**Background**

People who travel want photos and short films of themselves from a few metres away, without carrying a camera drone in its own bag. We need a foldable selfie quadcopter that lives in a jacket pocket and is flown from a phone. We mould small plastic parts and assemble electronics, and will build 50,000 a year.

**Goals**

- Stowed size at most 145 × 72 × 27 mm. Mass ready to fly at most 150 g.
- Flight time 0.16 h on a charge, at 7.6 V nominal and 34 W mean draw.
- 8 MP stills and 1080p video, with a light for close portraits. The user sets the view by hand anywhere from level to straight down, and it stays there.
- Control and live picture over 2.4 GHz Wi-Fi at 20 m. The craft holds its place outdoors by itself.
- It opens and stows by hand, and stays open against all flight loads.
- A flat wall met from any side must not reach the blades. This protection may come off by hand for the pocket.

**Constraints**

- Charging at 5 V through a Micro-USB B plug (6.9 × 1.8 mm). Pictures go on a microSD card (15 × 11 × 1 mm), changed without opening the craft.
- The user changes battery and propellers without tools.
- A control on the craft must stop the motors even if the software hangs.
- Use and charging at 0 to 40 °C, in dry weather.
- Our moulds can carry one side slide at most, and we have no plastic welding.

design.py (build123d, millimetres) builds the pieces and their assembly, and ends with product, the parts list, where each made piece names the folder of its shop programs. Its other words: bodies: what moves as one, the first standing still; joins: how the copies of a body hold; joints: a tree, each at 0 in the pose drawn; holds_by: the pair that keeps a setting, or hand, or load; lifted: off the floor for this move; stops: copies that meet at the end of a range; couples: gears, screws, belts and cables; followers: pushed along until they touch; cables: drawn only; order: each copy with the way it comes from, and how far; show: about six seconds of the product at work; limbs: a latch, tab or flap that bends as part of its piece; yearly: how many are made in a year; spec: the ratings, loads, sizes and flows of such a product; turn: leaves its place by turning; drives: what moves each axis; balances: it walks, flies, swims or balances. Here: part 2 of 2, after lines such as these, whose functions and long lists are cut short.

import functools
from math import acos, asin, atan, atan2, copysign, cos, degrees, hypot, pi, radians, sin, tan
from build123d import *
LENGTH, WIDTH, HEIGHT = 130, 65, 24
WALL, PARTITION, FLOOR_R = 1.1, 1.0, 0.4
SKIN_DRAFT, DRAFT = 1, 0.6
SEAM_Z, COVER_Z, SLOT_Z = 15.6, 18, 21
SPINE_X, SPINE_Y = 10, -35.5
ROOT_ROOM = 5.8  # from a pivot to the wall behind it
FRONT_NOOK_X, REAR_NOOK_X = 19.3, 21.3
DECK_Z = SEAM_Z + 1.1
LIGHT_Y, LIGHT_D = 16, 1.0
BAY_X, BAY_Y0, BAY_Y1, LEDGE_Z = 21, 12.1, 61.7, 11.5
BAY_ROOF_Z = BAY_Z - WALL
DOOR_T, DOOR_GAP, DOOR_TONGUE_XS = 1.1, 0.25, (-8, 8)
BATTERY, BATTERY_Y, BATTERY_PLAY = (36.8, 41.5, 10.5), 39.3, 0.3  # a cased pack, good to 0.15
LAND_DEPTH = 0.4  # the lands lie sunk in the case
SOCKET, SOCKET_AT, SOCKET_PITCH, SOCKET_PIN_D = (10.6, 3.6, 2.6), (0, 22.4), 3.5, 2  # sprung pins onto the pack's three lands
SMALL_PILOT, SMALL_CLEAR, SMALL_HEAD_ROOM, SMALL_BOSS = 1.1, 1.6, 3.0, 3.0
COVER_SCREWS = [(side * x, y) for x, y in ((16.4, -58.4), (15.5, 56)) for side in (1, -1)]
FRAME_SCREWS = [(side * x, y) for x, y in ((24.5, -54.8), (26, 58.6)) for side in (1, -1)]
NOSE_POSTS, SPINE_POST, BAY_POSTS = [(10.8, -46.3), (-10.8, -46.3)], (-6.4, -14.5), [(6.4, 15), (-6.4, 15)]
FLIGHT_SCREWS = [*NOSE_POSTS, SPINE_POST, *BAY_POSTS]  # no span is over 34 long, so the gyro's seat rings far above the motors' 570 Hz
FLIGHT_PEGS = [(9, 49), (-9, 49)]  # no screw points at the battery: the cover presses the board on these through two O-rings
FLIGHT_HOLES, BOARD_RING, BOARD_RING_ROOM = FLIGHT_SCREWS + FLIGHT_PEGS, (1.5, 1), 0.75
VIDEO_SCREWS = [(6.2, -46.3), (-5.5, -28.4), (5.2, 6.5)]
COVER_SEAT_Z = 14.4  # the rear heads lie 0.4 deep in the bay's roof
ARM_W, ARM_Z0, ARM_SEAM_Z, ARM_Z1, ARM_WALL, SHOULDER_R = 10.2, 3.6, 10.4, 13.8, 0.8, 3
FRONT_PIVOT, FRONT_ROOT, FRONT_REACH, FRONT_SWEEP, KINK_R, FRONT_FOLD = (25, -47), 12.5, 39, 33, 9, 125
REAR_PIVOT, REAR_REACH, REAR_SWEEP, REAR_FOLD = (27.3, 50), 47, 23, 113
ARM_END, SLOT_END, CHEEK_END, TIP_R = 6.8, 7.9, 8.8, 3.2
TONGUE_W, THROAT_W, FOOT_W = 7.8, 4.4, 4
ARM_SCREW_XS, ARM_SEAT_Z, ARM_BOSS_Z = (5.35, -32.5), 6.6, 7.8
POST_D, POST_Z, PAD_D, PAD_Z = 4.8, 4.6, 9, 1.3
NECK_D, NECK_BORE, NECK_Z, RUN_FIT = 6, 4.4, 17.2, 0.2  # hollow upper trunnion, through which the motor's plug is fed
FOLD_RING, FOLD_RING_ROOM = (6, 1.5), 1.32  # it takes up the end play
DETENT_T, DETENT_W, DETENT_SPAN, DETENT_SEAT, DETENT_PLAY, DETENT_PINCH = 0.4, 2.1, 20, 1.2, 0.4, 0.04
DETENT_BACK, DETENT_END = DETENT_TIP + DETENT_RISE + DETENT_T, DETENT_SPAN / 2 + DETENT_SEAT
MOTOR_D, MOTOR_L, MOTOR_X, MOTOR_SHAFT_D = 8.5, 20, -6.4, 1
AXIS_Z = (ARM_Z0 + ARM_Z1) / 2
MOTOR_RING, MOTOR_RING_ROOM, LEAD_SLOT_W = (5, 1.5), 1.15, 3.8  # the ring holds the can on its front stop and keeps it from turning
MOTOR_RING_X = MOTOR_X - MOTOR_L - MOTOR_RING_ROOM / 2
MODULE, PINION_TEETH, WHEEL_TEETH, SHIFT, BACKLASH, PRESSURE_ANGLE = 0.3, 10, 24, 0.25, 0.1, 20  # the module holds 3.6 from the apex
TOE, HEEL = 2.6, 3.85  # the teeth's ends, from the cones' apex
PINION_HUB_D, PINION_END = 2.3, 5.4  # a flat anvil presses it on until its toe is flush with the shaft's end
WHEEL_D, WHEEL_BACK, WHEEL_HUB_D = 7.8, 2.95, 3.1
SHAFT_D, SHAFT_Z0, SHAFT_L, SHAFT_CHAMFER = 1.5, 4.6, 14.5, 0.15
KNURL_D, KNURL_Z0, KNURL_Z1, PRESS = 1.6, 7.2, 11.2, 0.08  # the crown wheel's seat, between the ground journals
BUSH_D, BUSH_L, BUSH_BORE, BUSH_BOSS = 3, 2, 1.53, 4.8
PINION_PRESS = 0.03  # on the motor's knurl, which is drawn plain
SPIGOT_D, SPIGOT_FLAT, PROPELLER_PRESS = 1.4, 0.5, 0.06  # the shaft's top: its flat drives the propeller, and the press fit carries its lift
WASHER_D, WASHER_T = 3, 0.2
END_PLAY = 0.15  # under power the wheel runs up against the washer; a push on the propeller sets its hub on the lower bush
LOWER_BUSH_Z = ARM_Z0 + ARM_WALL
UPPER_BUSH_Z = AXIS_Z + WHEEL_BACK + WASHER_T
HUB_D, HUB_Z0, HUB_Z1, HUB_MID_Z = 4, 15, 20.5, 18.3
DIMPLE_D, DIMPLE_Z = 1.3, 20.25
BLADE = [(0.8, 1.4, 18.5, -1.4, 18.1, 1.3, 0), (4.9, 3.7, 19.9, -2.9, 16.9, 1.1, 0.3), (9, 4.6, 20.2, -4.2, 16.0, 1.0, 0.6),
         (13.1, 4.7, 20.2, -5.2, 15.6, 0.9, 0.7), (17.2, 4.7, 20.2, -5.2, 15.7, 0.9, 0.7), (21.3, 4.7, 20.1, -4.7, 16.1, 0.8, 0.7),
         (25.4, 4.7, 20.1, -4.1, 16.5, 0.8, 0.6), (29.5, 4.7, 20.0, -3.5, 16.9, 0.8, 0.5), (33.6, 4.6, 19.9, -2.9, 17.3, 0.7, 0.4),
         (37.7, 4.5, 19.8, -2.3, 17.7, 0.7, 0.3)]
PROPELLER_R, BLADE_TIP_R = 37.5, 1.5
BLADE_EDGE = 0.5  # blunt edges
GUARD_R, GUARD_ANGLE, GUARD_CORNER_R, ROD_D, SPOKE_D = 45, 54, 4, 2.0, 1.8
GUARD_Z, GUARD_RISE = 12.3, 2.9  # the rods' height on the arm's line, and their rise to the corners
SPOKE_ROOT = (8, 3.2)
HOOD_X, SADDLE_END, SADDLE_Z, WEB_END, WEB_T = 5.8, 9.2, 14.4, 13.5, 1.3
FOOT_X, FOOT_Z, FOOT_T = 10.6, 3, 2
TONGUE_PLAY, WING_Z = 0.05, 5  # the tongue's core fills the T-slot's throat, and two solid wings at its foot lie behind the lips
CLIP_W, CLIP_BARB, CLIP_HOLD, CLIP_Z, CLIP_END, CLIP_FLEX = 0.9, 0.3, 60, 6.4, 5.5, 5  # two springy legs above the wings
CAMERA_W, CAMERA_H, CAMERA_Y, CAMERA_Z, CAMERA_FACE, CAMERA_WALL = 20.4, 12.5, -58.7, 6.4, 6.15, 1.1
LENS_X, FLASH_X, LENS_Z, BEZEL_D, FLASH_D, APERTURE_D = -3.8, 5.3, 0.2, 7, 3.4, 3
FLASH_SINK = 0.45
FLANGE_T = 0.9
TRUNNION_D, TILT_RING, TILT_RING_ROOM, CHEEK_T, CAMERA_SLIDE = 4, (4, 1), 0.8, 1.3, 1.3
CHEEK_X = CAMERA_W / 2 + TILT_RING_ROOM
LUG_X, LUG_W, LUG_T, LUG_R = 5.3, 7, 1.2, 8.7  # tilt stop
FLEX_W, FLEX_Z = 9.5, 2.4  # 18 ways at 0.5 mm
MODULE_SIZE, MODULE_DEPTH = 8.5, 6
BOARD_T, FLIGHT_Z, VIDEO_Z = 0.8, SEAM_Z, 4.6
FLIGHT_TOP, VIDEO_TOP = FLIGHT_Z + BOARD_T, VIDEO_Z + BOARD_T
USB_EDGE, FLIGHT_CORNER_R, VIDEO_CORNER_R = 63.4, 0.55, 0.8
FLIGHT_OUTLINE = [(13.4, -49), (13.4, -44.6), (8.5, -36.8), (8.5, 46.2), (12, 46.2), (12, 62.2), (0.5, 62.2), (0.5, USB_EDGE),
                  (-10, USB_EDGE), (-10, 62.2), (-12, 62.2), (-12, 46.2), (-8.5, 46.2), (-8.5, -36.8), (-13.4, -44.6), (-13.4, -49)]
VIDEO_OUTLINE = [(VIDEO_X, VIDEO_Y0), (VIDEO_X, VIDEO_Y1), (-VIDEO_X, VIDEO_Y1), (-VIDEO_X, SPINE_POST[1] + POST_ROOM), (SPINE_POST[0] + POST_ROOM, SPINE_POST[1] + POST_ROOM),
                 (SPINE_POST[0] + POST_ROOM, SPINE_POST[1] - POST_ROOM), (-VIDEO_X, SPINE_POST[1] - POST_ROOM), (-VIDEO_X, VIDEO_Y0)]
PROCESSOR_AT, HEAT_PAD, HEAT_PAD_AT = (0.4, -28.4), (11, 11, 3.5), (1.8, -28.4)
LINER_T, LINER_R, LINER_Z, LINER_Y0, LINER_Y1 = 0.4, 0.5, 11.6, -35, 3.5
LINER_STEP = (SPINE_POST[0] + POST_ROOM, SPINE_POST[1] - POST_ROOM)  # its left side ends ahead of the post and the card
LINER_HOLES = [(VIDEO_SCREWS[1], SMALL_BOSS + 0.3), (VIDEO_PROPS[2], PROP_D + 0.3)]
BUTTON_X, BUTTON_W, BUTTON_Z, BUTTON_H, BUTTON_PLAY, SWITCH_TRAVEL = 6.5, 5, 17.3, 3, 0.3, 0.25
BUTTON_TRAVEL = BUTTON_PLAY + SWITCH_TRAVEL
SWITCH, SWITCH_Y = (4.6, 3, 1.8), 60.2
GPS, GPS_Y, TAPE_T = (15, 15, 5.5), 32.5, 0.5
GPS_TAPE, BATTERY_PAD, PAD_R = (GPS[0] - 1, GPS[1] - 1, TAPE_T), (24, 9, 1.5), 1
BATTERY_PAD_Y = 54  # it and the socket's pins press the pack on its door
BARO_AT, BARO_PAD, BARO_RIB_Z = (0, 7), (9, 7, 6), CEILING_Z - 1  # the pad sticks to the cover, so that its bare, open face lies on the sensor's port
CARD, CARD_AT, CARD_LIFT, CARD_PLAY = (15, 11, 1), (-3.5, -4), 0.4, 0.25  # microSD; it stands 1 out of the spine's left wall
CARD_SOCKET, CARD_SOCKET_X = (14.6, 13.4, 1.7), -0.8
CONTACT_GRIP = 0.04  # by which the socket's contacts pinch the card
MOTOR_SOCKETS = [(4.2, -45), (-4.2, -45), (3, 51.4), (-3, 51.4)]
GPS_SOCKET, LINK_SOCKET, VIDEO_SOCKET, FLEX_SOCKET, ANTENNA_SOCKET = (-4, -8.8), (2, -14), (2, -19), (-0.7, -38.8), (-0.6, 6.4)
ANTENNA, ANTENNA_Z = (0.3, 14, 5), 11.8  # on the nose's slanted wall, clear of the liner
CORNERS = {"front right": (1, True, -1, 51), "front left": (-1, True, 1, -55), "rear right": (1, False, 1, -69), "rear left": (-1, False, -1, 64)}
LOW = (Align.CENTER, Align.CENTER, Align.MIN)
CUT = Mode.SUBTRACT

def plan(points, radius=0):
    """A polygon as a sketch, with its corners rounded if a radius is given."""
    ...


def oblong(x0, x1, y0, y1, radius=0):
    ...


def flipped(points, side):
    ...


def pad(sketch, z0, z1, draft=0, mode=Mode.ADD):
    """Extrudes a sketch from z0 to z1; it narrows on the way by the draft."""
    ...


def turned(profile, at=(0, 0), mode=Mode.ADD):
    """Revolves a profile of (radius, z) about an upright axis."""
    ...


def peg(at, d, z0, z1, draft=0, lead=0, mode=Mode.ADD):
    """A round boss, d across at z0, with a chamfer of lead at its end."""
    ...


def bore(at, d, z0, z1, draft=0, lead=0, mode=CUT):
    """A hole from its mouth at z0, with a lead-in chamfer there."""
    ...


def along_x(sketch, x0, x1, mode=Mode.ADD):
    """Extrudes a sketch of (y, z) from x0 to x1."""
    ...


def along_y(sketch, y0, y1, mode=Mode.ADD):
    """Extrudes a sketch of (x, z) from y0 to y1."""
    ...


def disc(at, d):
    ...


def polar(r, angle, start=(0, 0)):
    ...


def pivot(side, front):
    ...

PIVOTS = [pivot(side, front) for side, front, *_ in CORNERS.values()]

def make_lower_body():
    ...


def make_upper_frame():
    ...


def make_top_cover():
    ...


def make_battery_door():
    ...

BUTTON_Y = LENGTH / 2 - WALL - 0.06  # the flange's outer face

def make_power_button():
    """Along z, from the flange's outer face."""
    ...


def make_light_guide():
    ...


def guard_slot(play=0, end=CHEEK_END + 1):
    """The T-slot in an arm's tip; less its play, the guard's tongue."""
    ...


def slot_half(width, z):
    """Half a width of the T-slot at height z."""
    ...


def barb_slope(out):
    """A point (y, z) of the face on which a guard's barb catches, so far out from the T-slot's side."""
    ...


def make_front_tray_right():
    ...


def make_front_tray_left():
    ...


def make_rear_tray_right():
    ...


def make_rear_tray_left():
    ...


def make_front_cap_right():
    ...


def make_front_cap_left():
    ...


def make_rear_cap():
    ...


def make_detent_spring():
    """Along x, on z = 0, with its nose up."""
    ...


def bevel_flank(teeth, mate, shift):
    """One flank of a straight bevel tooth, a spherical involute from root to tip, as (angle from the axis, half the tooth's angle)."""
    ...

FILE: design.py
def make_pinion():
    """About z, with the cones' apex at the origin."""
    flank = bevel_flank(PINION_TEETH, WHEEL_TEETH, SHIFT)
    with BuildPart() as pinion:
        for z in (TOE, HEEL):
            with BuildSketch(Plane.XY.offset(z)):
                with BuildLine():
                    for k in range(PINION_TEETH):
                        up, down, following = ([polar(z * tan(a), 360 * n / PINION_TEETH + way * degrees(half)) for a, half in flank] for n, way in ((k, -1), (k, 1), (k + 1, -1)))
                        Spline(*up)
                        Line(up[-1], down[-1])
                        Spline(*down[::-1])
                        Line(down[0], following[0])
                make_face()
        loft(ruled=True)
        peg((0, 0), PINION_HUB_D, HEEL, PINION_END)
        bore((0, 0), MOTOR_SHAFT_D - PINION_PRESS, PINION_END, TOE, lead=0.1)
    return pinion.part


def make_crown_wheel():
    """About z, teeth down, with the cones' apex at the origin."""
    flank = bevel_flank(WHEEL_TEETH, PINION_TEETH, -SHIFT)
    root, hub_end = flank[0][0], LOWER_BUSH_Z + BUSH_L + END_PLAY - AXIS_Z
    with BuildPart() as tooth:
        for x in (TOE, HEEL):
            with BuildSketch(Plane.YZ.offset(x)):
                with BuildLine():
                    left, right = ([(way * x * tan(half), x / tan(a) / cos(half)) for a, half in flank] for way in (-1, 1))
                    Spline(*left)
                    Line(left[-1], right[-1])
                    Spline(*right[::-1])
                    Polyline(right[0], (right[0][0], right[0][1] + 0.1), (left[0][0], left[0][1] + 0.1), left[0])
                make_face()
        loft(ruled=True)
    with BuildPart() as wheel:
        hub, rim = WHEEL_HUB_D / 2, WHEEL_D / 2
        turned([(0, hub_end), (hub - 0.15, hub_end), (hub, hub / tan(root) - 0.01), (rim, rim / tan(root) - 0.01), (rim, WHEEL_BACK), (0, WHEEL_BACK)])
        with PolarLocations(0, WHEEL_TEETH, start_angle=180 / WHEEL_TEETH):
            add(tooth.part)
        bore((0, 0), KNURL_D - PRESS, WHEEL_BACK, hub_end, lead=0.15)
    return wheel.part


def shaft_profile(stock=0):
    """Half the shaft's section, with so much grinding stock on journals and spigot."""
    r, top, step, c = SHAFT_D / 2 + stock, SPIGOT_D / 2 + stock, HUB_Z0 - 0.2 - SHAFT_Z0, SHAFT_CHAMFER
    seat = [] if stock else [(r, KNURL_Z0 - SHAFT_Z0), (KNURL_D / 2, KNURL_Z0 - SHAFT_Z0), (KNURL_D / 2, KNURL_Z1 - SHAFT_Z0), (r, KNURL_Z1 - SHAFT_Z0)]
    return [(0, 0), (r - c, 0), (r, c), *seat, (r, step - c), (top, step), (top, SHAFT_L - c), (top - c, SHAFT_L), (0, SHAFT_L)]


def make_rotor_shaft():
    with BuildPart() as shaft:
        turned(shaft_profile())  # the knurl under the crown wheel is drawn plain
        pad(oblong(SPIGOT_FLAT, SHAFT_D, -SHAFT_D, SHAFT_D), HUB_Z0 - SHAFT_Z0, SHAFT_L, mode=CUT)
    return shaft.part


def make_bush():
    with BuildPart() as bush:
        Cylinder(BUSH_D / 2, BUSH_L, align=LOW)
        chamfer(bush.edges().filter_by(GeomType.CIRCLE), 0.15)
        Hole(BUSH_BORE / 2)
    return bush.part


def make_thrust_washer():
    with BuildPart() as washer:
        Cylinder(WASHER_D / 2, WASHER_T, align=LOW)
        Hole(SHAFT_D / 2 + 0.05)
    return washer.part


def make_motor():
    """The can, behind its front face at z = 0."""
    with BuildPart() as motor:
        peg((0, 0), MOTOR_D, 0, -MOTOR_L, lead=0.3)
        fillet(motor.edges().group_by(Axis.Z)[-1], 0.4)
        peg((0, 0), 2.6, 0, 0.5)
        bore((0, 0), MOTOR_SHAFT_D + 0.04, 0.5, 2 - MOTOR_L)
    return motor.part


def make_motor_rotor():
    with BuildPart() as rotor:
        peg((0, 0), MOTOR_SHAFT_D, 2.05 - MOTOR_L, -MOTOR_X - TOE, lead=0.1)
    return rotor.part


# ======== Propellers and guards
def camber_line(row, lift=0):
    """Five points (y, z) from the trailing to the leading edge; lift is 1 for the upper face and -1 for the lower."""
    _, y1, z1, y0, z0, thick, camber = row
    points = []
    for u in (0, 0.25, 0.5, 0.75, 1):
        bulge = 4 * u * (1 - u)
        points.append((y0 + u * (y1 - y0), z0 + u * (z1 - z0) + camber * bulge + lift * (BLADE_EDGE + (thick - BLADE_EDGE) * bulge) / 2))
    return points


@functools.cache
def make_propeller_ccw():
    with BuildPart() as blade:
        for row in BLADE:
            with BuildSketch(Plane.YZ.offset(row[0])):
                with BuildLine():
                    upper, lower = camber_line(row, 1), camber_line(row, -1)
                    Spline(*upper)
                    Line(upper[-1], lower[-1])
                    Spline(*lower[::-1])
                    Line(lower[0], upper[0])
                make_face()
        loft()
        _, lead, _, trail, *_ = BLADE[-1]
        with BuildSketch() as beyond_tip:
            add(oblong(PROPELLER_R - BLADE_TIP_R - 1, PROPELLER_R + 1, -ARM_W, ARM_W))
            add(oblong(0, PROPELLER_R, trail - 0.5, lead + 0.25, BLADE_TIP_R), mode=CUT)
        pad(beyond_tip.sketch, HUB_Z0, SLOT_Z, mode=CUT)
    with BuildPart() as propeller:
        r = HUB_D / 2
        turned([(0, HUB_Z0), (r - 0.15, HUB_Z0), (r, HUB_MID_Z - 1), (r, HUB_Z1), (0, HUB_Z1)])
        fillet(propeller.edges().group_by(Axis.Z)[-1], 1.3)
        with PolarLocations(0, 2):
            add(blade.part)
        bore((0, 0), SPIGOT_D - PROPELLER_PRESS, HUB_Z0, SHAFT_Z0 + SHAFT_L, lead=0.2)
        along_y(plan([(SPIGOT_FLAT, HUB_Z0 + 0.8), (SPIGOT_FLAT + 0.3, HUB_Z0 + 0.3), (SPIGOT_FLAT + 0.3, HUB_Z1 - 1), (SPIGOT_FLAT, HUB_Z1 - 1)]), -0.6, 0.6)
        bore((0, 0), DIMPLE_D, HUB_Z1, DIMPLE_Z, 10)
    return propeller.part


def make_propeller_cw():
    return mirror(make_propeller_ccw(), Plane.XZ)


def guard_height(y):
    """The rods' centre lines lie on one trough, which rises to both sides."""
    return GUARD_Z + GUARD_RISE * (y / (GUARD_R * sin(radians(GUARD_ANGLE)))) ** 2


def guard_path():
    """From the saddle out along one spoke, round the arc and back along the other."""
    ends = [polar(GUARD_R, side * GUARD_ANGLE) for side in (-1, 1)]
    with BuildSketch() as fan:
        with BuildLine():
            Polyline(ends[1], SPOKE_ROOT, (SPOKE_ROOT[0], -SPOKE_ROOT[1]), ends[0])
            ThreePointArc(ends[0], (GUARD_R, 0), ends[1])
        make_face()
        fillet([v for v in fan.vertices() if abs(v.Y) > GUARD_R / 2], GUARD_CORNER_R)
    stretches = Wire(fan.edges().sort_by(Axis.X)[1:]).order_edges()
    lifted = lambda p: Vector(p.X, p.Y, guard_height(p.Y))
    way = lambda e, u: (lifted(e @ u + (e % u) * 0.001) - lifted(e @ u)).normalized()
    return Wire([Edge.make_spline([lifted(e @ (k / 8)) for k in range(9)], [way(e, 0), way(e, 1)]) for e in stretches])


def hood_room():
    with BuildPart() as room:
        along_y(plan([(HOOD_X - 1, ARM_SEAM_Z), (ARM_END + TONGUE_PLAY, ARM_SEAM_Z), (ARM_END + TONGUE_PLAY / 2, ARM_Z1 - 2), (HOOD_X, ARM_Z1 - 0.55), (HOOD_X - 1, ARM_Z1 - 0.55)]), -ARM_W, ARM_W)
    return room.part


def saddle_arch():
    with BuildSketch() as arch:
        add(oblong(-ARM_W / 2, ARM_W / 2, ARM_SEAM_Z, SADDLE_Z))
        fillet(arch.vertices().group_by(Axis.Y)[-1], SADDLE_Z - GUARD_Z - 0.1)
    return arch.sketch


def clip_slit(side):
    """The L-shaped slit, as (y, z), that frees a leg from the tongue's core and wing."""
    inner = TONGUE_W / 2 - TONGUE_PLAY - CLIP_W
    core = [(slot_half(THROAT_W, z) - TONGUE_PLAY - 0.01, z) for z in (ARM_SEAM_Z, WING_Z)]
    return plan(flipped([*core, (ARM_W / 2, WING_Z), (ARM_W / 2, CLIP_END), (inner, CLIP_END), (inner, ARM_SEAM_Z)], side))


def make_guard():
    path, spread = guard_path(), radians(GUARD_ANGLE + 6)
    with BuildPart() as guard:
        # saddle, which stands on the arm's cheeks and reaches over the cap's round end
        along_x(saddle_arch(), HOOD_X, SADDLE_END)
        fillet(guard.faces().sort_by(Axis.X)[-1].edges().sort_by(Axis.Z)[1:], 0.7)
        add(hood_room(), mode=CUT)
        # rods
        with BuildSketch(Plane(path @ 0, z_dir=path % 0)):
            Circle(ROD_D / 2)
        sweep(path=path)
        along_x(disc((0, GUARD_Z), SPOKE_D), SADDLE_END - 0.5, GUARD_R)
        # web between the spokes' roots, and the gusset where the middle spoke meets the arc
        web_y = SPOKE_ROOT[1] + (WEB_END - 1.5 - SPOKE_ROOT[0]) * tan(spread)
        pad(plan([(SADDLE_END - 0.5, 4.2), (WEB_END - 1.5, web_y), (WEB_END, 3), (WEB_END, -3), (WEB_END - 1.5, -web_y), (SADDLE_END - 0.5, -4.2)]), GUARD_Z + 0.3, GUARD_Z + 0.3 - WEB_T)
        with BuildSketch() as gusset:
            add(oblong(GUARD_R - 3.6, GUARD_R - 0.3, -3.3, 3.3))
            for side in (1, -1):
                add(disc((GUARD_R - 3.7, side * 3.4), 5.6), mode=CUT)
        pad(gusset.sketch, GUARD_Z - 0.55, GUARD_Z + 0.55)
        # T-shaped tongue; above its wings it is slit into two legs, whose barbs click home; and the foot
        pad(guard_slot(TONGUE_PLAY, CHEEK_END), ARM_SEAM_Z, ARM_Z0 + 0.1, DRAFT)
        chamfer(guard.faces().sort_by(Axis.Z)[0].edges().filter_by(Axis.X).filter_by(lambda e: abs(e.center().Y) > THROAT_W / 2), 0.3)
        tip = barb_slope(CLIP_BARB)
        for side in (1, -1):
            along_x(clip_slit(side), ARM_END - 1, CHEEK_END + 1, CUT)
            along_x(plan(flipped([barb_slope(-0.2), tip, (tip[0], tip[1] - 0.15), (barb_slope(-0.2)[0], CLIP_END)], side)), ARM_END + RUN_FIT, SLOT_END - RUN_FIT)
        along_y(plan([(SADDLE_END, ARM_SEAM_Z), (SLOT_END, ARM_SEAM_Z), (SLOT_END, ARM_SEAM_Z - 2), (FOOT_X - FOOT_T / 2, FOOT_Z), (FOOT_X + FOOT_T / 2 - 0.4, FOOT_Z), (FOOT_X + FOOT_T / 2, FOOT_Z + 0.8)]), -FOOT_W / 2, FOOT_W / 2)
    return guard.part


# ======== Camera: its own z looks out through the lens, y is up, and x is the tilt axis
def half_trunnions(way):
    for side in (1, -1):
        with BuildSketch() as half:
            Circle(TRUNNION_D / 2)
            add(oblong(-TRUNNION_D, TRUNNION_D, 0, way * TRUNNION_D), mode=Mode.INTERSECT)
        along_x(half.sketch, side * (CAMERA_W / 2 - 0.5), side * (CHEEK_X + CHEEK_T))


def make_camera_front():
    w, h = CAMERA_W / 2, CAMERA_H / 2
    with BuildPart() as shell:
        pad(oblong(-w, w, -h, h, 0.5), 0, CAMERA_FACE, DRAFT)
        fillet(shell.edges().group_by(Axis.Z)[-1], 0.3)
        half_trunnions(1)
        pad(oblong(CAMERA_WALL - w, w - CAMERA_WALL, CAMERA_WALL - h, h - CAMERA_WALL, 0.3), 0, CAMERA_FACE - CAMERA_WALL, DRAFT, CUT)
        for x, d in ((LENS_X, BEZEL_D), (FLASH_X, FLASH_D)):
            bore((x, LENS_Z), d + 0.1, CAMERA_FACE - CAMERA_WALL, CAMERA_FACE, lead=0.2)
        bore((FLASH_X, LENS_Z), FLASH_D + 0.1, CAMERA_FACE, CAMERA_FACE - FLASH_SINK - 0.1, lead=FLASH_SINK)
    return shell.part


def camera_drum(inset):
    with BuildPart() as drum:
        along_x(disc((0, 0), CAMERA_H - 2 * inset), -CAMERA_W, CAMERA_W)
        pad(oblong(inset - CAMERA_W / 2, CAMERA_W / 2 - inset, -CAMERA_H, CAMERA_H), 0, -CAMERA_H, DRAFT, Mode.INTERSECT)
    return drum.part


def make_camera_back():
    inner = CAMERA_W / 2 - CAMERA_WALL
    with BuildPart() as shell:
        add(camera_drum(0))
        half_trunnions(-1)
        pad(oblong(LUG_X - LUG_W / 2, LUG_X + LUG_W / 2, -LUG_T / 2, LUG_T / 2), 0.5 - CAMERA_H / 2, -LUG_R)
        add(camera_drum(CAMERA_WALL), mode=CUT)
        # slot for the flex, and two keys that locate the front
        pad(oblong(LENS_X - FLEX_W / 2 - 0.35, LENS_X + FLEX_W / 2 + 0.35, FLEX_Z - 0.6, FLEX_Z + 0.6), -1, -CAMERA_H, mode=CUT)
        for side in (1, -1):
            pad(oblong(side * (inner - 0.95), side * (inner + 0.3), -1.5, 1.5), 0, -CAMERA_H / 2 + 0.7, DRAFT / 6)
            pad(oblong(side * (inner - 0.95), side * (inner - 0.05), -1.5, 1.5), 0, 1.2)
    return shell.part


def make_lens_bezel():
    """From the inner face of the camera's front."""
    r, top = BEZEL_D / 2, CAMERA_WALL + 0.15
    with BuildPart() as bezel:
        turned([(APERTURE_D / 2, -FLANGE_T), (r + 0.6, -FLANGE_T), (r + 0.6, 0), (r, 0), (r, top - 0.2), (r - 0.2, top), (r - 0.7, top), (r - 0.9, top - 0.5), (APERTURE_D / 2, 0.1)])
    return bezel.part


def make_flash_window():
    r = FLASH_D / 2
    with BuildPart() as window:
        turned([(0, -FLANGE_T), (r + 0.7, -FLANGE_T), (r + 0.7, 0), (r, 0), (r, CAMERA_WALL), (0, CAMERA_WALL)])
        fillet(window.edges().group_by(Axis.Z)[-1], 0.3)
    return window.part


def make_camera_module():
    """From the barrel's shoulder, with the lens in the bezel's aperture."""
    with BuildPart() as module:
        pad(oblong(-MODULE_SIZE / 2, MODULE_SIZE / 2, -MODULE_SIZE / 2, MODULE_SIZE / 2, 0.4), -2, -MODULE_DEPTH)
        peg((0, 0), 6.5, -2, 0)
        peg((0, 0), APERTURE_D - 0.1, 0, FLANGE_T + 0.3)
        fillet(module.edges().group_by(Axis.Z)[-1], 0.6)
    return module.part


def make_flash_led():
    with BuildPart() as led:
        pad(oblong(-2, 2, -2, 2, 0.3), 0, -1.4)
    return led.part


# ======== Electrics
def make_flight_board():
    with BuildPart() as board:
        pad(plan(FLIGHT_OUTLINE, FLIGHT_CORNER_R), 0, BOARD_T)
        with Locations(*FLIGHT_HOLES):
            Hole(SMALL_CLEAR / 2)
    return board.part


def make_video_board():
    with BuildPart() as board:
        pad(plan(VIDEO_OUTLINE, VIDEO_CORNER_R), 0, BOARD_T)
        with Locations(*VIDEO_SCREWS):
            Hole(SMALL_CLEAR / 2)
    return board.part


def spine_inside(z):
    """The inner face of the spine's wall at height z."""
    return SPINE_X - PARTITION - (SEAM_Z - z) * tan(radians(DRAFT))


def make_heat_spreader():
    """From the spine's floor."""
    top, outer = LINER_Z - WALL, LINER_R + LINER_T
    with BuildSketch() as channel:
        for inset, mode in ((0, Mode.ADD), (LINER_T, CUT)):
            half = [(spine_inside(WALL + z) - inset, z) for z in (inset, top)]
            with BuildSketch(mode=mode) as trough:
                add(plan(half + flipped(half[::-1], -1)))
                fillet(trough.vertices().group_by(Axis.Y)[0], outer - inset)
    with BuildPart() as liner:
        along_y(channel.sketch, LINER_Y0, LINER_Y1)
        pad(oblong(-SPINE_X - 1, LINER_STEP[0], LINER_STEP[1], LINER_Y1 + 1, 0.8), 0, top, mode=CUT)
        for at, d in LINER_HOLES:
            bore(at, d, 0, LINER_T)
    return liner.part


def slab(size, radius=0):
    with BuildPart() as block:
        pad(oblong(-size[0] / 2, size[0] / 2, -size[1] / 2, size[1] / 2, radius), 0, size[2])
    return block.part


def make_battery():
    with BuildPart() as pack:
        Box(*BATTERY, align=LOW)
        fillet(pack.edges(), 1.2)  # the round edges lead it in past the bay's ribs
        with Locations((SOCKET_AT[0], SOCKET_AT[1] - BATTERY_Y, BATTERY[2] - LAND_DEPTH)):
            with GridLocations(SOCKET_PITCH, 0, 3, 1):
                Box(SOCKET_PITCH - 0.6, SOCKET[1], LAND_DEPTH, align=LOW, mode=CUT)
    return pack.part


def make_battery_pad():
    return slab(BATTERY_PAD, PAD_R)


def make_gps_tape():
    return slab(GPS_TAPE, PAD_R)


def make_barometer_pad():
    return slab(BARO_PAD, PAD_R)


def make_heat_pad():
    return slab(HEAT_PAD)


def make_gps_unit():
    """The receiver under its ceramic patch."""
    with BuildPart() as unit:
        pad(oblong(-GPS[0] / 2, GPS[0] / 2, -GPS[1] / 2, GPS[1] / 2, 0.5), 0, 1.5)
        pad(oblong(0.2 - GPS[0] / 2, GPS[0] / 2 - 0.2, 0.2 - GPS[1] / 2, GPS[1] / 2 - 0.2, 2), 1.5, GPS[2])
    return unit.part


def make_battery_socket():
    """Its pins are drawn pushed in by 1 mm, as they work."""
    with BuildPart() as socket:
        pad(oblong(-SOCKET[0] / 2, SOCKET[0] / 2, -SOCKET[1] / 2, SOCKET[1] / 2, 0.3), 0, -SOCKET[2])
        for k in (-1, 0, 1):
            peg((k * SOCKET_PITCH, 0), SOCKET_PIN_D, -SOCKET[2], DOOR_T + BATTERY[2] - LAND_DEPTH - FLIGHT_Z, lead=0.5)
    return socket.part


def make_switch():
    with BuildPart() as switch:
        Box(*SWITCH, align=LOW)
        along_y(oblong(-0.95, 0.95, 0.35, 1.45), SWITCH[1] / 2 - 0.6 - SWITCH_TRAVEL, SWITCH[1], CUT)
    return switch.part


def make_switch_plunger():
    with BuildPart() as plunger:
        along_y(oblong(-0.9, 0.9, 0.4, 1.4), SWITCH[1] / 2 - 0.6, BUTTON_Y - FLANGE_T - BUTTON_PLAY - SWITCH_Y)
    return plunger.part


def make_card_socket():
    with BuildPart() as socket:
        Box(*CARD_SOCKET, align=LOW)
        pad(oblong(-CARD[0], CARD_AT[0] + CARD[0] / 2 - CARD_SOCKET_X, -CARD[1] / 2, CARD[1] / 2), CARD_LIFT, CARD_LIFT + CARD[2] - CONTACT_GRIP, mode=CUT)
    return socket.part


def make_memory_card():
    return slab(CARD, 0.8)


def make_antenna():
    return slab(ANTENNA)


def o_ring(bore_d, cord):
    with BuildPart() as ring:
        Torus((bore_d + cord) / 2, cord / 2)
    return ring.part


def screw(d, length):
    head_r, head_h = 0.95 * d, 0.83 * d
    with BuildPart() as part:
        turned([(0, -length), (0.1 * d, -length), (d / 2, 0.8 * d - length), (d / 2, 0), (head_r, 0), (head_r, 0.58 * head_h), (0.7 * head_r, head_h), (0, head_h)])
        for w, l in ((0.1 * d, 0.5 * d), (0.5 * d, 0.1 * d)):
            pad(oblong(-w, w, -l, l), head_h, head_h / 2, mode=CUT)
    return part.part

# ======== Places
def heading(side, front):
    angle = -FRONT_SWEEP if front else REAR_SWEEP
    return angle if side > 0 else 180 - angle


def rotor_at(side, front):
    x, y = pivot(side, front)
    return polar(FRONT_REACH if front else REAR_REACH, heading(side, front), (x + side * FRONT_ROOT * front, y))


ARMS = [Pos(*rotor_at(side, front)) * Rot(0, 0, heading(side, front)) for side, front, *_ in CORNERS.values()]
PROPELLERS = [Pos(*rotor_at(side, front)) * Rot(0, 0, angle) for side, front, _, angle in CORNERS.values()]
MOTOR_PLACE = Plane((MOTOR_X, 0, AXIS_Z), x_dir=(0, 0, 1), z_dir=(1, 0, 0)).location
PINION_PLACE = Plane((0, 0, AXIS_Z), x_dir=(0, 0, 1), z_dir=(-1, 0, 0)).location
CAMERA = Pos(0, CAMERA_Y, CAMERA_Z) * Rot(90, 0, 0)
FACE_Z = CAMERA_FACE - CAMERA_WALL
UPSIDE_DOWN = Rot(180, 0, 0)
NOOK = (FRONT_NOOK_X, FRONT_PIVOT[1] - ROOT_ROOM)
ANTENNA_PLACE = (Pos((NOOK[0] + SPINE_X) / 2, (NOOK[1] + SPINE_Y) / 2, ANTENNA_Z) * Rot(0, 0, degrees(atan2(NOOK[0] - SPINE_X, SPINE_Y - NOOK[1])))
                 * Pos(spine_inside(ANTENNA_Z) - SPINE_X - ANTENNA[0] / 2, 0) * Rot(0, DRAFT, 0) * Pos(0, 0, -ANTENNA[2] / 2))
CW_ARMS, CCW_ARMS = ([k for k, (_, _, hand, _) in enumerate(CORNERS.values()) if hand == wanted] for wanted in (-1, 1))


def detent_place(side, front):
    x, y = pivot(side, front)
    return Plane((x - side * DETENT_BACK, y, PAD_Z + DETENT_W / 2), x_dir=(0, 1, 0), z_dir=(side, 0, 0)).location


if __name__ == "__main__":
    rear_cap, guard, bush, washer = make_rear_cap(), make_guard(), make_bush(), make_thrust_washer()
    motor, motor_rotor, pinion, wheel, shaft = make_motor(), make_motor_rotor(), make_pinion(), make_crown_wheel(), make_rotor_shaft()
    ccw, cw, detent, fold_ring, tilt_ring = make_propeller_ccw(), make_propeller_cw(), make_detent_spring(), o_ring(*FOLD_RING), o_ring(*TILT_RING)
    motor_ring, board_ring = o_ring(*MOTOR_RING), o_ring(*BOARD_RING)
    small_screw, long_screw, frame_screw, cover_screw = screw(1.4, 4), screw(1.4, 5), screw(1.7, 5), screw(1.7, 7)
    assembly = Compound(children=[
        Pos() * make_lower_body(),  # Lower body-1
        Pos() * make_upper_frame(),  # Upper frame-1
        Pos() * make_top_cover(),  # Top cover-1
        Pos() * make_battery_door(),  # Battery door-1
        Pos(0, LIGHT_Y) * make_light_guide(),  # Light guide-1
        Pos(BUTTON_X, BUTTON_Y, BUTTON_Z) * Rot(-90, 0, 0) * make_power_button(),  # Power button-1
        ARMS[0] * make_front_tray_right(),  # Front tray right-1
        ARMS[1] * make_front_tray_left(),  # Front tray left-1
        ARMS[2] * make_rear_tray_right(),  # Rear tray right-1
        ARMS[3] * make_rear_tray_left(),  # Rear tray left-1
        ARMS[0] * make_front_cap_right(),  # Front cap right-1
        ARMS[1] * make_front_cap_left(),  # Front cap left-1
        *[arm * rear_cap for arm in ARMS[2:]],  # Rear cap
        *[ARMS[k] * MOTOR_PLACE * motor for k in CW_ARMS],  # Motor CW
        *[ARMS[k] * MOTOR_PLACE * motor for k in CCW_ARMS],  # Motor CCW
        *[ARMS[k] * MOTOR_PLACE * motor_rotor for k in CW_ARMS],  # Motor rotor CW
        *[ARMS[k] * MOTOR_PLACE * motor_rotor for k in CCW_ARMS],  # Motor rotor CCW
        *[arm * Pos(MOTOR_RING_X, 0, AXIS_Z) * Rot(0, 90, 0) * motor_ring for arm in ARMS],  # Motor ring
        *[arm * PINION_PLACE * pinion for arm in ARMS],  # Pinion
        *[arm * Pos(0, 0, AXIS_Z) * wheel for arm in ARMS],  # Crown wheel
        *[place * Pos(0, 0, SHAFT_Z0) * shaft for place in PROPELLERS],  # Rotor shaft
        *[arm * Pos(0, 0, z) * bush for z in (LOWER_BUSH_Z, UPPER_BUSH_Z) for arm in ARMS],  # Bush
        *[arm * Pos(0, 0, AXIS_Z + WHEEL_BACK) * washer for arm in ARMS],  # Thrust washer
        *[arm * Pos(x, 0, ARM_SEAT_Z) * UPSIDE_DOWN * long_screw for x in ARM_SCREW_XS for arm in ARMS],  # Arm screw
        *[PROPELLERS[k] * cw for k in CW_ARMS],  # Propeller CW
        *[PROPELLERS[k] * ccw for k in CCW_ARMS],  # Propeller CCW
        *[arm * guard for arm in ARMS],  # Guard
        *[Pos(*at, ARM_Z1 + FOLD_RING_ROOM / 2) * fold_ring for at in PIVOTS],  # Fold ring
        *[detent_place(side, front) * detent for side, front, *_ in CORNERS.values()],  # Detent spring
        CAMERA * make_camera_front(),  # Camera front-1
        CAMERA * make_camera_back(),  # Camera back-1
        CAMERA * Pos(LENS_X, LENS_Z, FACE_Z) * make_lens_bezel(),  # Lens bezel-1
        CAMERA * Pos(FLASH_X, LENS_Z, FACE_Z) * make_flash_window(),  # Flash window-1
        CAMERA * Pos(LENS_X, LENS_Z, FACE_Z - FLANGE_T) * make_camera_module(),  # Camera module-1
        CAMERA * Pos(FLASH_X, LENS_Z, FACE_Z - FLANGE_T) * make_flash_led(),  # Flash LED-1
        *[CAMERA * Pos(side * (CHEEK_X - TILT_RING_ROOM / 2), 0) * Rot(0, 90, 0) * tilt_ring for side in (1, -1)],  # Tilt ring
        Pos(0, 0, FLIGHT_Z) * make_flight_board(),  # Flight board-1
        Pos(0, 0, VIDEO_Z) * make_video_board(),  # Video board-1
        Pos(0, 0, WALL) * make_heat_spreader(),  # Heat spreader-1
        Pos(*HEAT_PAD_AT, WALL + LINER_T) * make_heat_pad(),  # Heat pad-1
        Pos(CARD_SOCKET_X, CARD_AT[1], VIDEO_TOP) * make_card_socket(),  # Card socket-1
        Pos(*CARD_AT, VIDEO_TOP + CARD_LIFT) * make_memory_card(),  # Memory card-1
        ANTENNA_PLACE * make_antenna(),  # Antenna-1
        Pos(0, GPS_Y, FLIGHT_TOP) * make_gps_tape(),  # GPS tape-1
        Pos(0, GPS_Y, FLIGHT_TOP + TAPE_T) * make_gps_unit(),  # GPS unit-1
        Pos(*BARO_AT, BARO_RIB_Z - BARO_PAD[2]) * make_barometer_pad(),  # Barometer pad-1
        Pos(BUTTON_X, SWITCH_Y, FLIGHT_TOP) * make_switch(),  # Switch-1
        Pos(BUTTON_X, SWITCH_Y, FLIGHT_TOP) * make_switch_plunger(),  # Switch plunger-1
        Pos(*SOCKET_AT, FLIGHT_Z) * make_battery_socket(),  # Battery socket-1
        Pos(0, BATTERY_Y, DOOR_T) * make_battery(),  # Battery-1
        Pos(0, BATTERY_PAD_Y, BAY_ROOF_Z - BATTERY_PAD[2]) * make_battery_pad(),  # Battery pad-1
        *[Pos(*at, FLIGHT_TOP) * small_screw for at in FLIGHT_SCREWS],  # Board screw
        *[Pos(*at, VIDEO_TOP) * small_screw for at in VIDEO_SCREWS],  # Board screw
        *[Pos(*at, FLIGHT_TOP + BOARD_RING_ROOM / 2) * board_ring for at in FLIGHT_PEGS],  # Board ring
        *[Pos(*at, DECK_Z) * frame_screw for at in FRAME_SCREWS],  # Frame screw
        *[Pos(*at, COVER_SEAT_Z) * UPSIDE_DOWN * cover_screw for at in COVER_SCREWS],  # Cover screw
    ])


# ======== Product
def made(folder, material, finish, **more):
    return {"folder": folder, "material": material, "finish": finish, **more}


def bought(name, material, finish, grams, **more):
    return {"bought": name, "material": material, "finish": finish, "grams": grams, **more}


def spot(place, point):
    return [round(v, 3) for v in (place * Pos(*point)).position]


def way(place, direction):
    return [round(a - b, 4) for a, b in zip(spot(place, Vector(direction).normalized()), spot(place, (0, 0, 0)))]


def put(*copies, come=(0, 0, 1), travel=30):
    return {"put": list(copies), "from": list(come), "travel": travel}


def numbered(name, count):
    return [f"{name}-{k + 1}" for k in range(count)]


TRAYS = ["Front tray right-1", "Front tray left-1", "Rear tray right-1", "Rear tray left-1"]
CAPS = ["Front cap right-1", "Front cap left-1", "Rear cap-1", "Rear cap-2"]
BLADES = ["Propeller CW-1", "Propeller CCW-1", "Propeller CCW-2", "Propeller CW-2"]
MOTORS = [blade.replace("Propeller", "Motor") for blade in BLADES]  # seen from its shaft, a motor turns as its propeller does from above
UP, DOWN, RATIO = (0, 0, 1), (0, 0, -1), WHEEL_TEETH / PINION_TEETH
PARKED = {True: -1.5, False: 2}  # a stowed propeller's angle to its arm, front and rear, so that the two lie side by side
GUARD_LIFT = {1: 25, -1: 40}
WIRE_D, PLUG_MOUTH = 0.7, 2.4  # a lead leaves its plug so far from the socket's middle
CLIP_SPAN = (TONGUE_W / 2 - CLIP_W - 0.25, ARM_W / 2)
FLIGHT_BOARD_SCREWS = numbered("Board screw", len(FLIGHT_SCREWS))
VIDEO_BOARD_SCREWS = numbered("Board screw", len(FLIGHT_SCREWS + VIDEO_SCREWS))[len(FLIGHT_SCREWS):]


def motor_lead(k, pole):
    """From the can's end past the screw boss, up the hollow trunnion and over the deck to its socket; pole -1 is the plus lead, on pin 1."""
    name, (side, front, hand, _) = list(CORNERS.items())[k]
    arm, place, (px, py), (sx, sy) = f"{name} arm", ARMS[k], PIVOTS[k], MOTOR_SOCKETS[k]
    root = Pos(px, py) * Rot(0, 0, (0 if side > 0 else 180) if front else heading(side, front))
    inward, lane = Pos(px, py) * Rot(0, 0, 180 if side > 0 else 0), -0.45 * pole
    reach, aside, out = abs(px - sx), -side * (sy - py), side if front else -side  # the socket in that frame, and the way its mouth faces
    on = lambda body, frame, point, direction: [body, spot(frame, point), way(frame, direction)]
    colours = ("red", "blue") if hand < 0 else ("white", "black")
    return {"d": WIRE_D, "finish": f"{colours[pole > 0]} plastic", "through": [
        on(arm, place, (MOTOR_X - MOTOR_L, 1.1 * pole, AXIS_Z + 0.4), (-1, 0, 0)),
        on(arm, place, (ARM_SCREW_XS[1], 2.3 * pole, AXIS_Z + 0.8), (-1, 0, 0)),
        on(arm, root, (4, -lane, AXIS_Z + 0.6), (-1, 0, 0)),
        on(arm, root, (0, -lane, ARM_Z1 - 0.5), UP),
        on("body", inward, (0, lane, NECK_Z), UP),
        on("body", inward, (3.2, lane, NECK_Z + 3.2), (1, 0, 0)),
        on("body", inward, (reach - 11.5, aside + lane + out, NECK_Z + 3), (1, 0.3 * out, -0.05)),
        on("body", inward, (reach - 3.4, aside + lane + 5.7 * out, NECK_Z + 1.6), (1, 0, -0.2)),
        on("body", inward, (reach + lane * out, aside + PLUG_MOUTH * out, FLIGHT_TOP + 0.9), (0, -out, -0.2))]}


bodies, joins, joints, stops, couples, drives, limbs, arm_steps = {"body": ["Lower body-1"]}, *([] for _ in range(7))
folding = {}
for k, (name, (side, front, hand, angle)) in enumerate(CORNERS.items()):
    n, place, tray_k, cap_k, blade = k + 1, ARMS[k], TRAYS[k], CAPS[k], BLADES[k]
    motor_k, rotor_k = MOTORS[k], MOTORS[k].replace("Motor", "Motor rotor")
    pinion_k, wheel_k, shaft_k = (f"{piece}-{n}" for piece in ("Pinion", "Crown wheel", "Rotor shaft"))
    bushes, screws, outward = [f"Bush-{n}", f"Bush-{n + 4}"], [f"Arm screw-{n}", f"Arm screw-{n + 4}"], way(place, (1, 0, 0))
    swing = FRONT_FOLD if front else REAR_FOLD
    parked = (hand * (heading(side, front) + side * PARKED[front] - angle)) % 180
    bodies |= {f"{name} arm": [tray_k, cap_k, motor_k, f"Motor ring-{n}", *bushes, *screws], f"{name} rotor": [shaft_k, wheel_k, f"Thrust washer-{n}", blade],
               f"{name} motor": [rotor_k, pinion_k], f"{name} guard": [f"Guard-{n}"]}
    joins += [[bushes[0], tray_k, "press"], [bushes[1], cap_k, "press"], [pinion_k, rotor_k, "press"], [wheel_k, shaft_k, "press"], [blade, shaft_k, "press"]]
    joints += [
        {"name": f"{name} fold", "type": "hinge", "on": "body", "moves": f"{name} arm", "at": [*PIVOTS[k], AXIS_Z], "axis": [0, 0, side if front else -side],
         "range": [0, swing], "after": {f"{name} guard": GUARD_LIFT[side], f"{name} rotor": parked},
         "holds_by": [f"Detent spring-{n}", tray_k]},
        {"name": f"{name} rotor", "type": "hinge", "on": f"{name} arm", "moves": f"{name} rotor", "at": spot(place, (0, 0, AXIS_Z)), "axis": [0, 0, hand]},
        {"name": f"{name} motor", "type": "hinge", "on": f"{name} arm", "moves": f"{name} motor", "at": spot(place, (MOTOR_X, 0, AXIS_Z)), "axis": outward},
        {"name": f"{name} guard", "type": "slide", "on": f"{name} arm", "moves": f"{name} guard", "at": spot(place, (SLOT_END, 0, AXIS_Z)), "axis": list(UP),
         "range": [0, GUARD_LIFT[side]], "comes_out": True,
         "after": {f"{name} clip {leg}": CLIP_FLEX for leg in "ab"}}]
    stops += [{"joint": f"{name} fold", "at": at, "between": [tray_k, "Lower body-1"]} for at in (0, swing)]
    stops.append({"joint": f"{name} guard", "at": 0, "between": [f"Guard-{n}", tray_k]})
    couples.append({"follows": f"{name} motor", "drive": f"{name} rotor", "ratio": hand * RATIO, "between": [pinion_k, wheel_k]})
    # 1.23 mN m/A less 0.15 A of losses, through 2.4 : 1 at 88%; in hover a rear rotor lifts 40 g and asks 3.2 mN m
    drives.append({"joint": f"{name} rotor", "by": [motor_k, rotor_k], "rated": 0.0036, "peak": 0.0048, "speed": 24000 * 6, "brake": False})
    for leg, y in (("a", 1), ("b", -1)):
        span = sorted(y * edge for edge in CLIP_SPAN)
        limbs.append({"name": f"{name} clip {leg}", "of": f"Guard-{n}", "box": [[ARM_END - 0.5, span[0], (WING_Z + CLIP_END) / 2], [SLOT_END + 0.3, span[1], ARM_SEAM_Z - 0.05]],
                      "at": spot(place, ((ARM_END + SLOT_END) / 2, y * (TONGUE_W - CLIP_W) / 2, ARM_SEAM_Z)), "axis": way(place, (-y, 0, 0)), "range": [0, CLIP_FLEX]})
    folding[name] = (parked, swing)
    arm_steps.append({"group": f"{name} arm unit", "steps": [
        {"put": [tray_k]}, put(bushes[0]),
        {"group": f"{name} motor unit", "steps": [{"put": [motor_k, rotor_k]}, put(pinion_k, come=outward), put(f"Motor ring-{n}", come=[-v for v in outward])]}, put(f"@{name} motor unit"),
        {"group": f"{name} shaft unit", "steps": [{"put": [wheel_k]}, put(shaft_k), put(f"Thrust washer-{n}")]}, put(f"@{name} shaft unit"),
        {"group": f"{name} cap unit", "steps": [{"put": [cap_k]}, put(bushes[1], come=DOWN)]}, put(f"@{name} cap unit"),
        put(*screws, come=DOWN)]})

AFT, FORE = (0, 1, 0), (0, -1, 0)
FLIGHT_TURNS = 1440

# Supply rails: the pack's 7.6 V (8.7 V full; 4.5 A mean, 8 A peak) and its thermistor reach the flight board by three sprung pins.
# Only the charger and the button's controller (6 uA) stay on the pack; all else lies behind the main switch, a 15 A P-MOSFET.
# Stop: held for 2 s the tail button closes that switch; held for 1 s it opens it, whatever the processor does, and so cuts the drives.
# Motors: each 2 A peak, from the switched rail through a 3 A socket, a pair of 28 AWG leads, a 5 A MOSFET with flyback diode and pull-down, and a shunt.
# A blocked motor (1 ohm) would draw 8 A: the processor reads each shunt in every pulse, holds it to 2 A, and stops all four after 0.2 s at that limit.
# 3.3 V, 80 mA, from the flight board's converter: processor, inertial sensor, barometer and compass (on the board), GPS (four-core lead).
# Video board: 7.6 V, 0.3 A and a serial line by the five-core link; its own 3.3, 2.8, 1.8 and 1.2 V feed card, Wi-Fi (coaxial lead), camera and flash (flex).
# Charging: 5 V, 1.5 A from the Micro-USB socket, whose data lines have ESD diodes, through the step-up charger, between 0 and 45 C of the pack; the motors stay off meanwhile.
cables = [
    *[motor_lead(k, pole) for k in range(4) for pole in (1, -1)],
    {"d": 0.8, "finish": "grey plastic", "through": [
        ["body", [-6.6, GPS_Y - GPS[1] / 2, FLIGHT_TOP + 2.2], list(FORE)], ["body", [-6.6, BAY_POSTS[0][1], FLIGHT_TOP + 3], list(FORE)],
        ["body", [-6.6, 0, FLIGHT_TOP + 4.6], list(FORE)], ["body", [-6.2, GPS_SOCKET[1] - 3, FLIGHT_TOP + 5.6], list(FORE)],
        ["body", [-5, GPS_SOCKET[1] - 5.6, FLIGHT_TOP + 3.4], list(DOWN)], ["body", [GPS_SOCKET[0], GPS_SOCKET[1] - PLUG_MOUTH, FLIGHT_TOP + 1], list(AFT)]]},
    # the link's loop lets the flight board be lifted to reach its plugs
    {"d": 0.8, "finish": "yellow plastic", "through": [
        ["body", [LINK_SOCKET[0], LINK_SOCKET[1] - PLUG_MOUTH, FLIGHT_Z - 0.9], list(FORE)], ["body", [LINK_SOCKET[0], -29, 13.4], list(FORE)],
        ["body", [LINK_SOCKET[0], -32, 10.5], list(DOWN)], ["body", [VIDEO_SOCKET[0], -29, 7.6], list(AFT)],
        ["body", [VIDEO_SOCKET[0], VIDEO_SOCKET[1] - PLUG_MOUTH, VIDEO_TOP + 1], [0, 1, -0.3]]]},
    {"d": 0.8, "finish": "black plastic", "through": [
        ["body", [*ANTENNA_SOCKET, VIDEO_TOP + 1.9], [1, 0, 0]], ["body", [6.8, 0, 9.2], list(FORE)], ["body", [6.8, -33, 10.6], list(FORE)],
        ["body", spot(ANTENNA_PLACE, (-0.55, ANTENNA[1] / 2 - 2, ANTENNA[2] / 2)), way(ANTENNA_PLACE, FORE)]]},
    # the flex's S-loop pays out the 9 mm that the camera's tilt asks
    {"d": 0.2, "finish": "#c8781e plastic", "through": [
        ["camera", spot(CAMERA, (LENS_X, FLEX_Z, FACE_Z - FLANGE_T - MODULE_DEPTH)), list(AFT)], ["camera", spot(CAMERA, (LENS_X, FLEX_Z, -CAMERA_H / 2 - 0.3)), list(AFT)],
        ["body", [LENS_X, -47, 13.8], list(AFT)], ["body", [LENS_X / 2, -39, 13.8], list(AFT)], ["body", [LENS_X / 2, -37.2, 12], list(DOWN)],
        ["body", [LENS_X / 2, -39, 10.2], list(FORE)], ["body", [FLEX_SOCKET[0], -46, 10.2], list(FORE)], ["body", [FLEX_SOCKET[0], -48, 8.2], list(DOWN)],
        ["body", [FLEX_SOCKET[0], -46, VIDEO_TOP + 0.9], list(AFT)], ["body", [FLEX_SOCKET[0], FLEX_SOCKET[1] - 4.4, VIDEO_TOP + 0.9], list(AFT)]]},
    {"d": 0.2, "finish": "#c8781e plastic", "through": [["camera", spot(CAMERA, (FLASH_X, LENS_Z, FACE_Z - FLANGE_T - 1.4)), list(AFT)],
                                                        ["camera", spot(CAMERA, (LENS_X + MODULE_SIZE / 2, LENS_Z, -1)), [-1, 0, 0]]]},
]

BLACK, SATIN = "#1c1c1e plastic", "#262628 plastic"
MOTOR_NAMES = {hand: f"coreless brushed DC motor 8520 {hand}, 7.4 V 2 A 12 W, with knurled shaft, {leads} leads and plug" for hand, leads in (("CW", "red and blue"), ("CCW", "white and black"))}
SWITCH_NAME = "side-push tactile switch 4.6 x 3, 12 V 50 mA, 3.5 N"
product = {
    "name": "Folding pocket selfie quadcopter",
    "yearly": 50000,
    "pieces": {
        "Lower body": made("lower_body", "PC-ABS", BLACK),
        "Upper frame": made("upper_frame", "PC-ABS", BLACK),
        "Top cover": made("top_cover", "PC-ABS", SATIN),
        "Battery door": made("battery_door", "PC-ABS", BLACK),
        "Light guide": made("light_guide", "PC", "clear"),
        "Power button": made("power_button", "ABS", BLACK),
        "Front tray right": made("front_tray_right", "PA6-GF30", SATIN),
        "Front tray left": made("front_tray_left", "PA6-GF30", SATIN),
        "Rear tray right": made("rear_tray_right", "PA6-GF30", SATIN),
        "Rear tray left": made("rear_tray_left", "PA6-GF30", SATIN),
        "Front cap right": made("front_cap_right", "PA6-GF30", SATIN),
        "Front cap left": made("front_cap_left", "PA6-GF30", SATIN),
        "Rear cap": made("rear_cap", "PA6-GF30", SATIN),
        "Pinion": made("pinion", "PA6", "white plastic"),
        "Crown wheel": made("crown_wheel", "acetal (POM)", "white plastic"),
        "Rotor shaft": made("rotor_shaft", "stainless steel 420", "stainless steel"),
        "Propeller CW": made("propeller_cw", "PA6", BLACK),
        "Propeller CCW": made("propeller_ccw", "PA6", BLACK),
        "Guard": made("guard", "PA6", SATIN),
        "Detent spring": made("detent_spring", "spring steel", "blackened steel", flexible=True),
        "Camera front": made("camera_front", "ABS", BLACK),
        "Camera back": made("camera_back", "ABS", BLACK),
        "Lens bezel": made("lens_bezel", "ABS", "black plastic"),
        "Flash window": made("flash_window", "PC", "clear"),
        "Flight board": made("flight_board", "FR4", "green plastic"),
        "Video board": made("video_board", "FR4", "blue plastic"),
        "Heat spreader": made("heat_spreader", "aluminium 1050-H14", "aluminium"),
        "GPS tape": made("gps_tape", "foam", "dark grey foam"),
        "Barometer pad": made("barometer_pad", "foam", "dark grey foam"),
        "Battery pad": made("battery_pad", "foam", "dark grey foam"),
        **{f"Motor {hand}": bought(name, "steel", "nickel", 4.7) for hand, name in MOTOR_NAMES.items()},
        **{f"Motor rotor {hand}": bought(name, "steel", "steel", 0.13) for hand, name in MOTOR_NAMES.items()},
        "Bush": bought("oil-filled sintered bronze bush 1.5 x 3 x 2", "sintered bronze", "bronze", 0.07),
        "Thrust washer": bought("hardened shim washer 1.6 x 3 x 0.2", "steel", "steel", 0.01),
        "Camera module": bought("camera module 8 MP 1080p, 70 degree lens, 2.8, 1.8 and 1.2 V, with 18-way flex", "glass", "#141428 plastic", 0.8),
        "Flash LED": bought("flash LED 3 V 0.3 W on its flex tail", "plastic", "#f0e030 plastic", 0.05),
        "Card socket": bought("microSD socket, push-push", "stainless steel", "stainless steel", 0.4),
        "Heat pad": bought("thermal gap pad 11 x 11 x 3.5, 5 W/mK, soft", "silicone", "#8090a8 plastic", 1.2),
        "Memory card": bought("microSD card 16 GB", "plastic", "black plastic", 0.25),
        "Antenna": bought("self-adhesive 2.4 GHz foil antenna with U.FL lead", "plastic", "black plastic", 0.23),
        "GPS unit": bought("GPS receiver 3.3 V 30 mA with 15 x 15 ceramic patch, lead and plug", "ceramic", "#c8a888 plastic", 6),
        "Switch": bought(SWITCH_NAME, "plastic", "stainless steel", 0.06),
        "Switch plunger": bought(SWITCH_NAME, "plastic", "black plastic", 0.01),
        "Battery socket": bought("spring-pin battery connector, 3 poles at 3.5 mm, 10 A and 1.2 N a pin", "PA6", "black plastic", 0.5),
        "Battery": bought("lithium polymer battery 2S 7.6 V 750 mAh 20C in a hard case with three contact lands, with protection, fuse, balancer and 10k thermistor", "plastic", BLACK, 34),
        "Fold ring": {"bought": "ORING 6x1.5"},
        "Tilt ring": {"bought": "ORING 4x1"},
        "Motor ring": {"bought": "ORING 5x1.5"},
        "Board ring": {"bought": "ORING 1.5x1"},
        "Arm screw": {"bought": "TAPPING 1.4x5"},
        "Board screw": {"bought": "TAPPING 1.4x4"},
        "Frame screw": {"bought": "TAPPING 1.7x5"},
        "Cover screw": {"bought": "TAPPING 1.7x7"},
    },
    "bodies": bodies | {"camera": ["Camera front-1", "Camera back-1", "Lens bezel-1", "Flash window-1", "Camera module-1", "Flash LED-1", *numbered("Tilt ring", 2)],
                        "button": ["Power button-1"], "plunger": ["Switch plunger-1"]},
    "joins": joins + [
        ["Camera back-1", "Camera front-1", "glue"], ["Lens bezel-1", "Camera front-1", "glue"], ["Flash window-1", "Camera front-1", "glue"],
        ["Camera module-1", "Lens bezel-1", "glue"], ["Flash LED-1", "Flash window-1", "glue"], ["Light guide-1", "Top cover-1", "glue"],
        # tape, pads, liner and antenna stick by their own adhesive backing
        ["GPS tape-1", "Flight board-1", "glue"], ["GPS unit-1", "GPS tape-1", "glue"], ["Barometer pad-1", "Top cover-1", "glue"],
        ["Battery pad-1", "Lower body-1", "glue"], ["Antenna-1", "Lower body-1", "glue"], ["Heat spreader-1", "Lower body-1", "glue"],
        ["Heat pad-1", "Heat spreader-1", "glue"], ["Battery door-1", "Lower body-1", "snap"],
        ["Switch-1", "Flight board-1", "solder"], ["Battery socket-1", "Flight board-1", "solder"], ["Card socket-1", "Video board-1", "solder"],
        ["Memory card-1", "Card socket-1", "press"]],  # it is plugged into spring contacts
    "joints": joints + [
        {"name": "camera tilt", "type": "hinge", "on": "body", "moves": "camera", "at": [0, CAMERA_Y, CAMERA_Z], "axis": [1, 0, 0], "range": [0, 90],
         "holds_by": ["Tilt ring-1", "Lower body-1"], "lifted": True},
        {"name": "button", "type": "slide", "on": "body", "moves": "button", "at": [BUTTON_X, BUTTON_Y, BUTTON_Z], "axis": list(FORE), "range": [0, BUTTON_TRAVEL]},
        {"name": "switch", "type": "slide", "on": "body", "moves": "plunger", "at": [BUTTON_X, SWITCH_Y, BUTTON_Z], "axis": list(FORE), "range": [0, SWITCH_TRAVEL]}],
    "stops": stops + [
        {"joint": "camera tilt", "at": 0, "between": ["Camera back-1", "Lower body-1"]}, {"joint": "camera tilt", "at": 90, "between": ["Camera back-1", "Upper frame-1"]},
        {"joint": "button", "at": 0, "between": ["Power button-1", "Top cover-1"]}, {"joint": "button", "at": BUTTON_TRAVEL, "between": ["Power button-1", "Switch plunger-1"]},
        {"joint": "switch", "at": SWITCH_TRAVEL, "between": ["Switch plunger-1", "Switch-1"]}],
    "couples": couples,
    "drives": drives,
    "limbs": limbs,
    "followers": [{"joint": "switch", "between": ["Switch plunger-1", "Power button-1"], "toward": -1}],
    "balances": True,
    "cables": cables,
    "order": [
        {"put": ["Lower body-1"]}, put(*numbered("Detent spring", 4)),
        {"group": "camera unit", "steps": [
            {"put": ["Camera front-1"]}, put("Lens bezel-1", "Flash window-1", come=AFT), put("Camera module-1", "Flash LED-1", come=AFT), put("Camera back-1", come=AFT),
            put("Tilt ring-1", come=(1, 0, 0)), put("Tilt ring-2", come=(-1, 0, 0))]},
        {"put": ["@camera unit"], "path": [[0, CAMERA_SLIDE, 0], [0, 0, 30]]},
        put("Heat spreader-1"), put("Heat pad-1"), {"put": ["Antenna-1"], "path": [way(ANTENNA_PLACE, (-1, 0, 0)), [0, 0, 30]]},
        {"group": "video unit", "steps": [{"put": ["Video board-1"]}, put("Card socket-1")]}, put("@video unit"), put(*VIDEO_BOARD_SCREWS),
        *[step for name, unit in zip(CORNERS, arm_steps) for step in (unit, put(f"@{name} arm unit"))], put(*numbered("Fold ring", 4)),
        {"group": "flight unit", "steps": [
            {"put": ["Flight board-1"]}, put("Battery socket-1", come=DOWN), put("Switch-1", "Switch plunger-1"), put("GPS tape-1"), put("GPS unit-1")]},
        put("@flight unit"), put(*FLIGHT_BOARD_SCREWS), put(*numbered("Board ring", 2)), put("Upper frame-1"), put(*numbered("Frame screw", 4)), put("Power button-1"),
        {"group": "cover unit", "steps": [{"put": ["Top cover-1"]}, put("Light guide-1", "Barometer pad-1", come=DOWN)]},
        put("@cover unit"), put(*numbered("Cover screw", 4), come=DOWN), put("Battery pad-1", come=DOWN),
        put("Memory card-1", come=(-1, 0, 0), travel=40), put("Battery-1", come=DOWN),
        {"put": ["Battery door-1"], "turn": {"at": [0, BAY_Y1, WALL], "axis": [1, 0, 0], "angle": 13}, "path": [[0, -0.82, 0], [0, 0, -20]]},
        put(*BLADES), put(*numbered("Guard", 4))],
    "show": [
        {"move": {f"{name} rotor": FLIGHT_TURNS for name in CORNERS} | {"camera tilt": 90}, "seconds": 2.5, "steady": True},
        {"move": {f"{name} rotor": 1.5 * FLIGHT_TURNS for name in CORNERS} | {"camera tilt": 0}, "seconds": 1.2},
        {"move": {limb["name"]: CLIP_FLEX for limb in limbs}, "seconds": 0.1},
        {"move": {f"{name} guard": GUARD_LIFT[side] for name, (side, *_) in CORNERS.items()}, "seconds": 0.7},
        {"move": {f"{name} rotor": 1.5 * FLIGHT_TURNS + folding[name][0] for name in CORNERS} | {limb["name"]: 0 for limb in limbs}, "seconds": 0.4},
        {"move": {f"{name} fold": folding[name][1] for name in list(CORNERS)[:2]}, "seconds": 1},
        {"move": {f"{name} fold": folding[name][1] for name in list(CORNERS)[2:]}, "seconds": 1}],
    "spec": {"size": [None, None, HEIGHT], "grams": 130, "volts": 7.6, "watts": 34, "run_hours": 0.16},
}
